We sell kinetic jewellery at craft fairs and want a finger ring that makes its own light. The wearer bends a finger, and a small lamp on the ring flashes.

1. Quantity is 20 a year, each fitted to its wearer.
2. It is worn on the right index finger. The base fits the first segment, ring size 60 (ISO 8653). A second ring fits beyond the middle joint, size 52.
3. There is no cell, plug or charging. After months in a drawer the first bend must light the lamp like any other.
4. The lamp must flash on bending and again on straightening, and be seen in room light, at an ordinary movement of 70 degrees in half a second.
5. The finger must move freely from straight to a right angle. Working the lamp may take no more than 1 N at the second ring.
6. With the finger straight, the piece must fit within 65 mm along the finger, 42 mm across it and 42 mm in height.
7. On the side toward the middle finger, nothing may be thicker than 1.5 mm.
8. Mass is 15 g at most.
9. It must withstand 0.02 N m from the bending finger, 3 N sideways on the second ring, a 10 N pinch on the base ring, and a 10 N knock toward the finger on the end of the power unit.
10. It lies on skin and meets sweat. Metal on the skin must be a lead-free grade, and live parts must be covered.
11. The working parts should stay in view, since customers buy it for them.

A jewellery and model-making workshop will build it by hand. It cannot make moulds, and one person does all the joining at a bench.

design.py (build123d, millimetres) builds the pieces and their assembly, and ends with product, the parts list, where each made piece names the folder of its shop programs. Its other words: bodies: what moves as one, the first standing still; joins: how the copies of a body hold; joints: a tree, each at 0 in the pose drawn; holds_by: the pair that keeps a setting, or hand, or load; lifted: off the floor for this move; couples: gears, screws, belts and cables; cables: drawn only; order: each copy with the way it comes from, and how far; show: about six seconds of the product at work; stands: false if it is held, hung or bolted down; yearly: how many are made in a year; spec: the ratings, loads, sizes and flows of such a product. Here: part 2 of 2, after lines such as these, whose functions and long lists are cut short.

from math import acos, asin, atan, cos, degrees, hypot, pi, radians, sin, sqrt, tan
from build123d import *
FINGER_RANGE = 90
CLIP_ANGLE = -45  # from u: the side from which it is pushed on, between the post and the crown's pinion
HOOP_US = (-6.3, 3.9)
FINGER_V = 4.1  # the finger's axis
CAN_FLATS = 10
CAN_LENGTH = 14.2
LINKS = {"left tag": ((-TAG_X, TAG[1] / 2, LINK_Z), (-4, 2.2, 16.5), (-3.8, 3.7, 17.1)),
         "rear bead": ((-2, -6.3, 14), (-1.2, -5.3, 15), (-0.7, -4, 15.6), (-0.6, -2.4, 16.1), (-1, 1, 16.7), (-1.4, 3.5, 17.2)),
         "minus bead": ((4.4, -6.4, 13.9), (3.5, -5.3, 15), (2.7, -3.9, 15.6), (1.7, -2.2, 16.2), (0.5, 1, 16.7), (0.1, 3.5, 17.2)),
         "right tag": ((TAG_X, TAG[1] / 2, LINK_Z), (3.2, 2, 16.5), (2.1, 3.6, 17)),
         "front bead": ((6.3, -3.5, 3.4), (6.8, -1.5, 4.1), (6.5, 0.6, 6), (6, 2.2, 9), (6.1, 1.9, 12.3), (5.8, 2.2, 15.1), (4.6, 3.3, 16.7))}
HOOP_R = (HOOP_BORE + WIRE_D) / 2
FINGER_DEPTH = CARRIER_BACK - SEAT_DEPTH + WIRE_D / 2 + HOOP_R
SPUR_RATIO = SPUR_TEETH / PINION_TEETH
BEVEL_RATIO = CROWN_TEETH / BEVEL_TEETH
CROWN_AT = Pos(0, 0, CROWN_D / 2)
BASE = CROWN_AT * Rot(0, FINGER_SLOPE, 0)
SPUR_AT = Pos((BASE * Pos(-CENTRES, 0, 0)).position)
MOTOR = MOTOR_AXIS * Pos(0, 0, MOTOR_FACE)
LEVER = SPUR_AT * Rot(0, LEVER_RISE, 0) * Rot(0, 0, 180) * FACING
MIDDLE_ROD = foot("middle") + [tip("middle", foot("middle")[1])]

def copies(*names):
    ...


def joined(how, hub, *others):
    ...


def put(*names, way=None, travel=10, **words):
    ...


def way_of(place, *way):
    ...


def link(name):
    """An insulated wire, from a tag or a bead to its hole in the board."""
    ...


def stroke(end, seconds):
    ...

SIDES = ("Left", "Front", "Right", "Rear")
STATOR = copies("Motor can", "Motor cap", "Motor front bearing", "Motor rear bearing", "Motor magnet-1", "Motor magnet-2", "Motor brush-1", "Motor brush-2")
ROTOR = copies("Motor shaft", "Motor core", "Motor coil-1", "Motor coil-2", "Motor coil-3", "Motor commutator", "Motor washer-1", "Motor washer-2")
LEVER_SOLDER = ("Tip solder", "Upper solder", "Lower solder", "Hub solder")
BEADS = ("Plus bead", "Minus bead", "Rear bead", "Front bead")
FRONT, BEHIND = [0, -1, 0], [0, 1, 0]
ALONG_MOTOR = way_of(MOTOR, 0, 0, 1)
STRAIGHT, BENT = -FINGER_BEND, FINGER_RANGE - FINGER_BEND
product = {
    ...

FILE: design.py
    "joins": [
        # Soft-soldered: both ends of each hoop lap its groove, where a 10 N pinch puts 10 MPa in the solder; the stay lies along a cheek.
        # The fillets are not drawn
        *joined("solder", "Carrier", "Base hoop-1", "Base hoop-2", "Motor stay"),
        *joined("solder", "Tie bar-1", "Base hoop-1", "Base hoop-2"),
        *joined("solder", "Tie bar-2", "Base hoop-1", "Base hoop-2", "Tie bar-1"),
        *joined("solder", "Motor stay", "Base hoop-2"),
        # Soft-soldered on a template: three feet in the arbor's socket, the struts lapped on their rods, the rods across the ring
        *joined("solder", "Arbor", "Upper strut", "Middle rod", "Lower strut"),
        *joined("solder", "Tip solder", "Upper rod", "Middle rod", "Lower rod", "Front ring"),
        *joined("solder", "Upper solder", "Upper rod", "Upper strut"),
        *joined("solder", "Lower solder", "Lower rod", "Lower strut"),
        *joined("solder", "Hub solder", "Arbor", "Middle rod", "Upper strut", "Lower strut"),
        # Torque passes by the arbor's knurl and the motor shaft's flat; the knurl is drawn plain
        *joined("press", "Spur wheel", "Arbor"),
        *joined("glue", "Motor pinion", "Motor shaft"),
        *joined("snap", "Clip", "Arbor"),
        # Retaining compound on the pin's seat and flange
        *joined("glue", "Crown pin", "Carrier"),
        *joined("press", "Crown collar", "Crown pin"),
        # Epoxy in the channel and along the cheeks; the can's flat lies on the bed, and its face against the stop
        *joined("glue", "Motor can", "Carrier"),
        # The circuit is set in epoxy on the can, so no wire or tag carries it
        *joined("glue", "Bedding", "Motor can", *[f"{side} diode" for side in SIDES], "Plus bead", "Rear bead", "Front bead"),
        *joined("glue", "Lamp filling", "Bedding", "LED"),
        # The board is set in epoxy on the far flat. A coat of clear epoxy over its parts, the bare leads, the beads and the motor's tags
        # keeps sweat off, and is not drawn
        *joined("glue", "Converter board", "Motor can"),
        *joined("solder", "Rear bead", "Left anode", "Rear cathode"),
        *joined("solder", "Front bead", "Front anode", "Right cathode"),
        *joined("solder", "Plus bead", "Left cathode", "Front cathode", "LED anode"),
        *joined("solder", "Minus bead", "Rear anode", "Right anode", "LED cathode"),
    ],
    # The one supply is the motor as a generator, 1.2 mV a rpm of either sign, 2.2 V and 15 mA at most; there is no cell, switch or controller.
    # Its tags feed two self-starting oscillators on the board, back to back in series: one runs on bending, the other on straightening.
    # Each steps up 1:10 and pumps one alternating corner of the bridge, the rear or the front bead; the two diodes there double and rectify,
    # the LED hangs between plus and minus, and minus returns to the board. Nothing is stored from one stroke to the next, so the first
    # lights the LED like any other, from 0.2 V (170 rpm). The winding limits the current. At the stroke's fastest, with typical parts:
    #   stroke            rpm    motor    LED peak   LED mean   brightness
    #   70 deg in 0.7 s   200    0.24 V   0.17 mA    0.014 mA   3 mcd, as a low-current indicator
    #   70 deg in 0.5 s   280    0.34 V   0.37 mA    0.035 mA   9 mcd; 5 to 10 over the spread of the parts
    #   70 deg in 0.3 s   470    0.57 V   0.8 mA     0.09 mA    23 mcd
    #   90 deg in 0.2 s   910    1.1 V    1.6 mA     0.25 mA    63 mcd
    # The five wires are PTFE-insulated, AWG 32, and none crosses the joint.
    "cables": [link(name) for name in LINKS],
    "joints": [
        {"name": "finger", "type": "hinge", "on": "base", "moves": "lever", "at": SPUR_AT.position, "axis": FRONT, "range": [STRAIGHT, BENT], "holds_by": "hand", "lifted": True},
        {"name": "crown", "type": "hinge", "on": "base", "moves": "crown", "at": CROWN_AT.position, "axis": FRONT},
        {"name": "rotor", "type": "hinge", "on": "base", "moves": "rotor", "at": MOTOR.position, "axis": ALONG_MOTOR},
    ],
    "couples": [
        {"follows": "crown", "drive": "finger", "ratio": -SPUR_RATIO, "between": copies("Crown wheel", "Spur wheel")},
        {"follows": "rotor", "drive": "crown", "ratio": BEVEL_RATIO, "between": copies("Motor pinion", "Crown wheel")},
    ],
    "order": [
        put("Carrier"),
        put("Base hoop-1", "Base hoop-2", way=BEHIND),
        put("Tie bar-1", way=way_of(BASE, 0, 0, -1)),
        put("Tie bar-2", way=way_of(BASE, 0, 0, -1)),
        put("Motor stay", way=way_of(BASE, 0, -1, 1)),
        {"group": "generator", "steps": [
            put(*STATOR, *ROTOR),
            put("Converter board", way=BEHIND),
            put("Bedding", in_place="poured"),
            *[put(f"{side} diode", f"{side} anode", f"{side} cathode", way=FRONT) for side in SIDES],
            put("Lamp filling", way=FRONT),  # cast and filed beforehand
            put("LED", "LED anode", "LED cathode", way=FRONT),
            put(*BEADS, in_place="poured"),  # melted on with an iron
            put("Motor pinion", way=way_of(MOTOR, 0, 0, -1))]},
        {"put": ["@generator"], "from": FRONT, "travel": 20},
        # The crown is turned against the pinion on the dry pin, and the washer changed until it runs free; only then is the pin glued
        {"group": "crown", "steps": [put("Crown wheel"), put("Thrust washer", way=BEHIND)]},
        {"put": ["@crown"], "from": way_of(MOTOR, 0, 0, -1), "travel": 20},
        put("Crown pin", way=BEHIND, travel=11),
        put("Crown collar", way=FRONT),
        {"group": "lever", "steps": [
            put("Arbor"),
            *[put(name, way=FRONT) for name in ("Middle rod", "Upper strut", "Lower strut", "Upper rod", "Lower rod")],
            put("Front ring", way=BEHIND),
            put(*LEVER_SOLDER, in_place="poured"),  # melted on with an iron
            put("Spur wheel", way=BEHIND)]},
        {"put": ["@lever"], "from": FRONT, "travel": 40},
        put("Clip", way=way_of(BASE * Rot(0, -CLIP_ANGLE, 0), 1, 0, 0), travel=15),
    ],
    "show": [
        {"move": {"finger": STRAIGHT}, "seconds": 0.4},
        *[step for seconds in (0.5, 0.5, 0.25) for end in (BENT, STRAIGHT) for step in stroke(end, seconds)],
        {"move": {"finger": 0}, "seconds": 1},
    ],
    "stands": False,  # worn on a finger
    "spec": {
        "grams": 11,
        "size": [65, None, 37],
        "work": [{"drive": "finger", "by": "finger", "out": "rotor", "travel": FINGER_RANGE * SPUR_RATIO * BEVEL_RATIO, "newtons": 1.6}],  # N mm at the rotor
        # About four times the torque of a 0.1 s flick, a fingertip's push on the front ring, a grip on a hoop, and a knock on the motor
        "loads": [{"joint": "finger", "newton_metres": 0.02},
                  {"on": "Front ring-1", "newtons": 3, "way": BEHIND, "at": (LEVER * Pos(MIDDLE_ROD[-1])).position},
                  {"on": "Base hoop-1", "newtons": 10, "way": way_of(BASE, 0, 0, 1), "at": (BASE * Pos(HOOP_US[0], FINGER_DEPTH, FINGER_V - HOOP_R)).position},
                  {"on": "Motor can-1", "newtons": 10, "way": BEHIND, "at": (MOTOR * Pos(0, -CAN_FLATS / 2, CAN_LENGTH)).position}],
    },
}
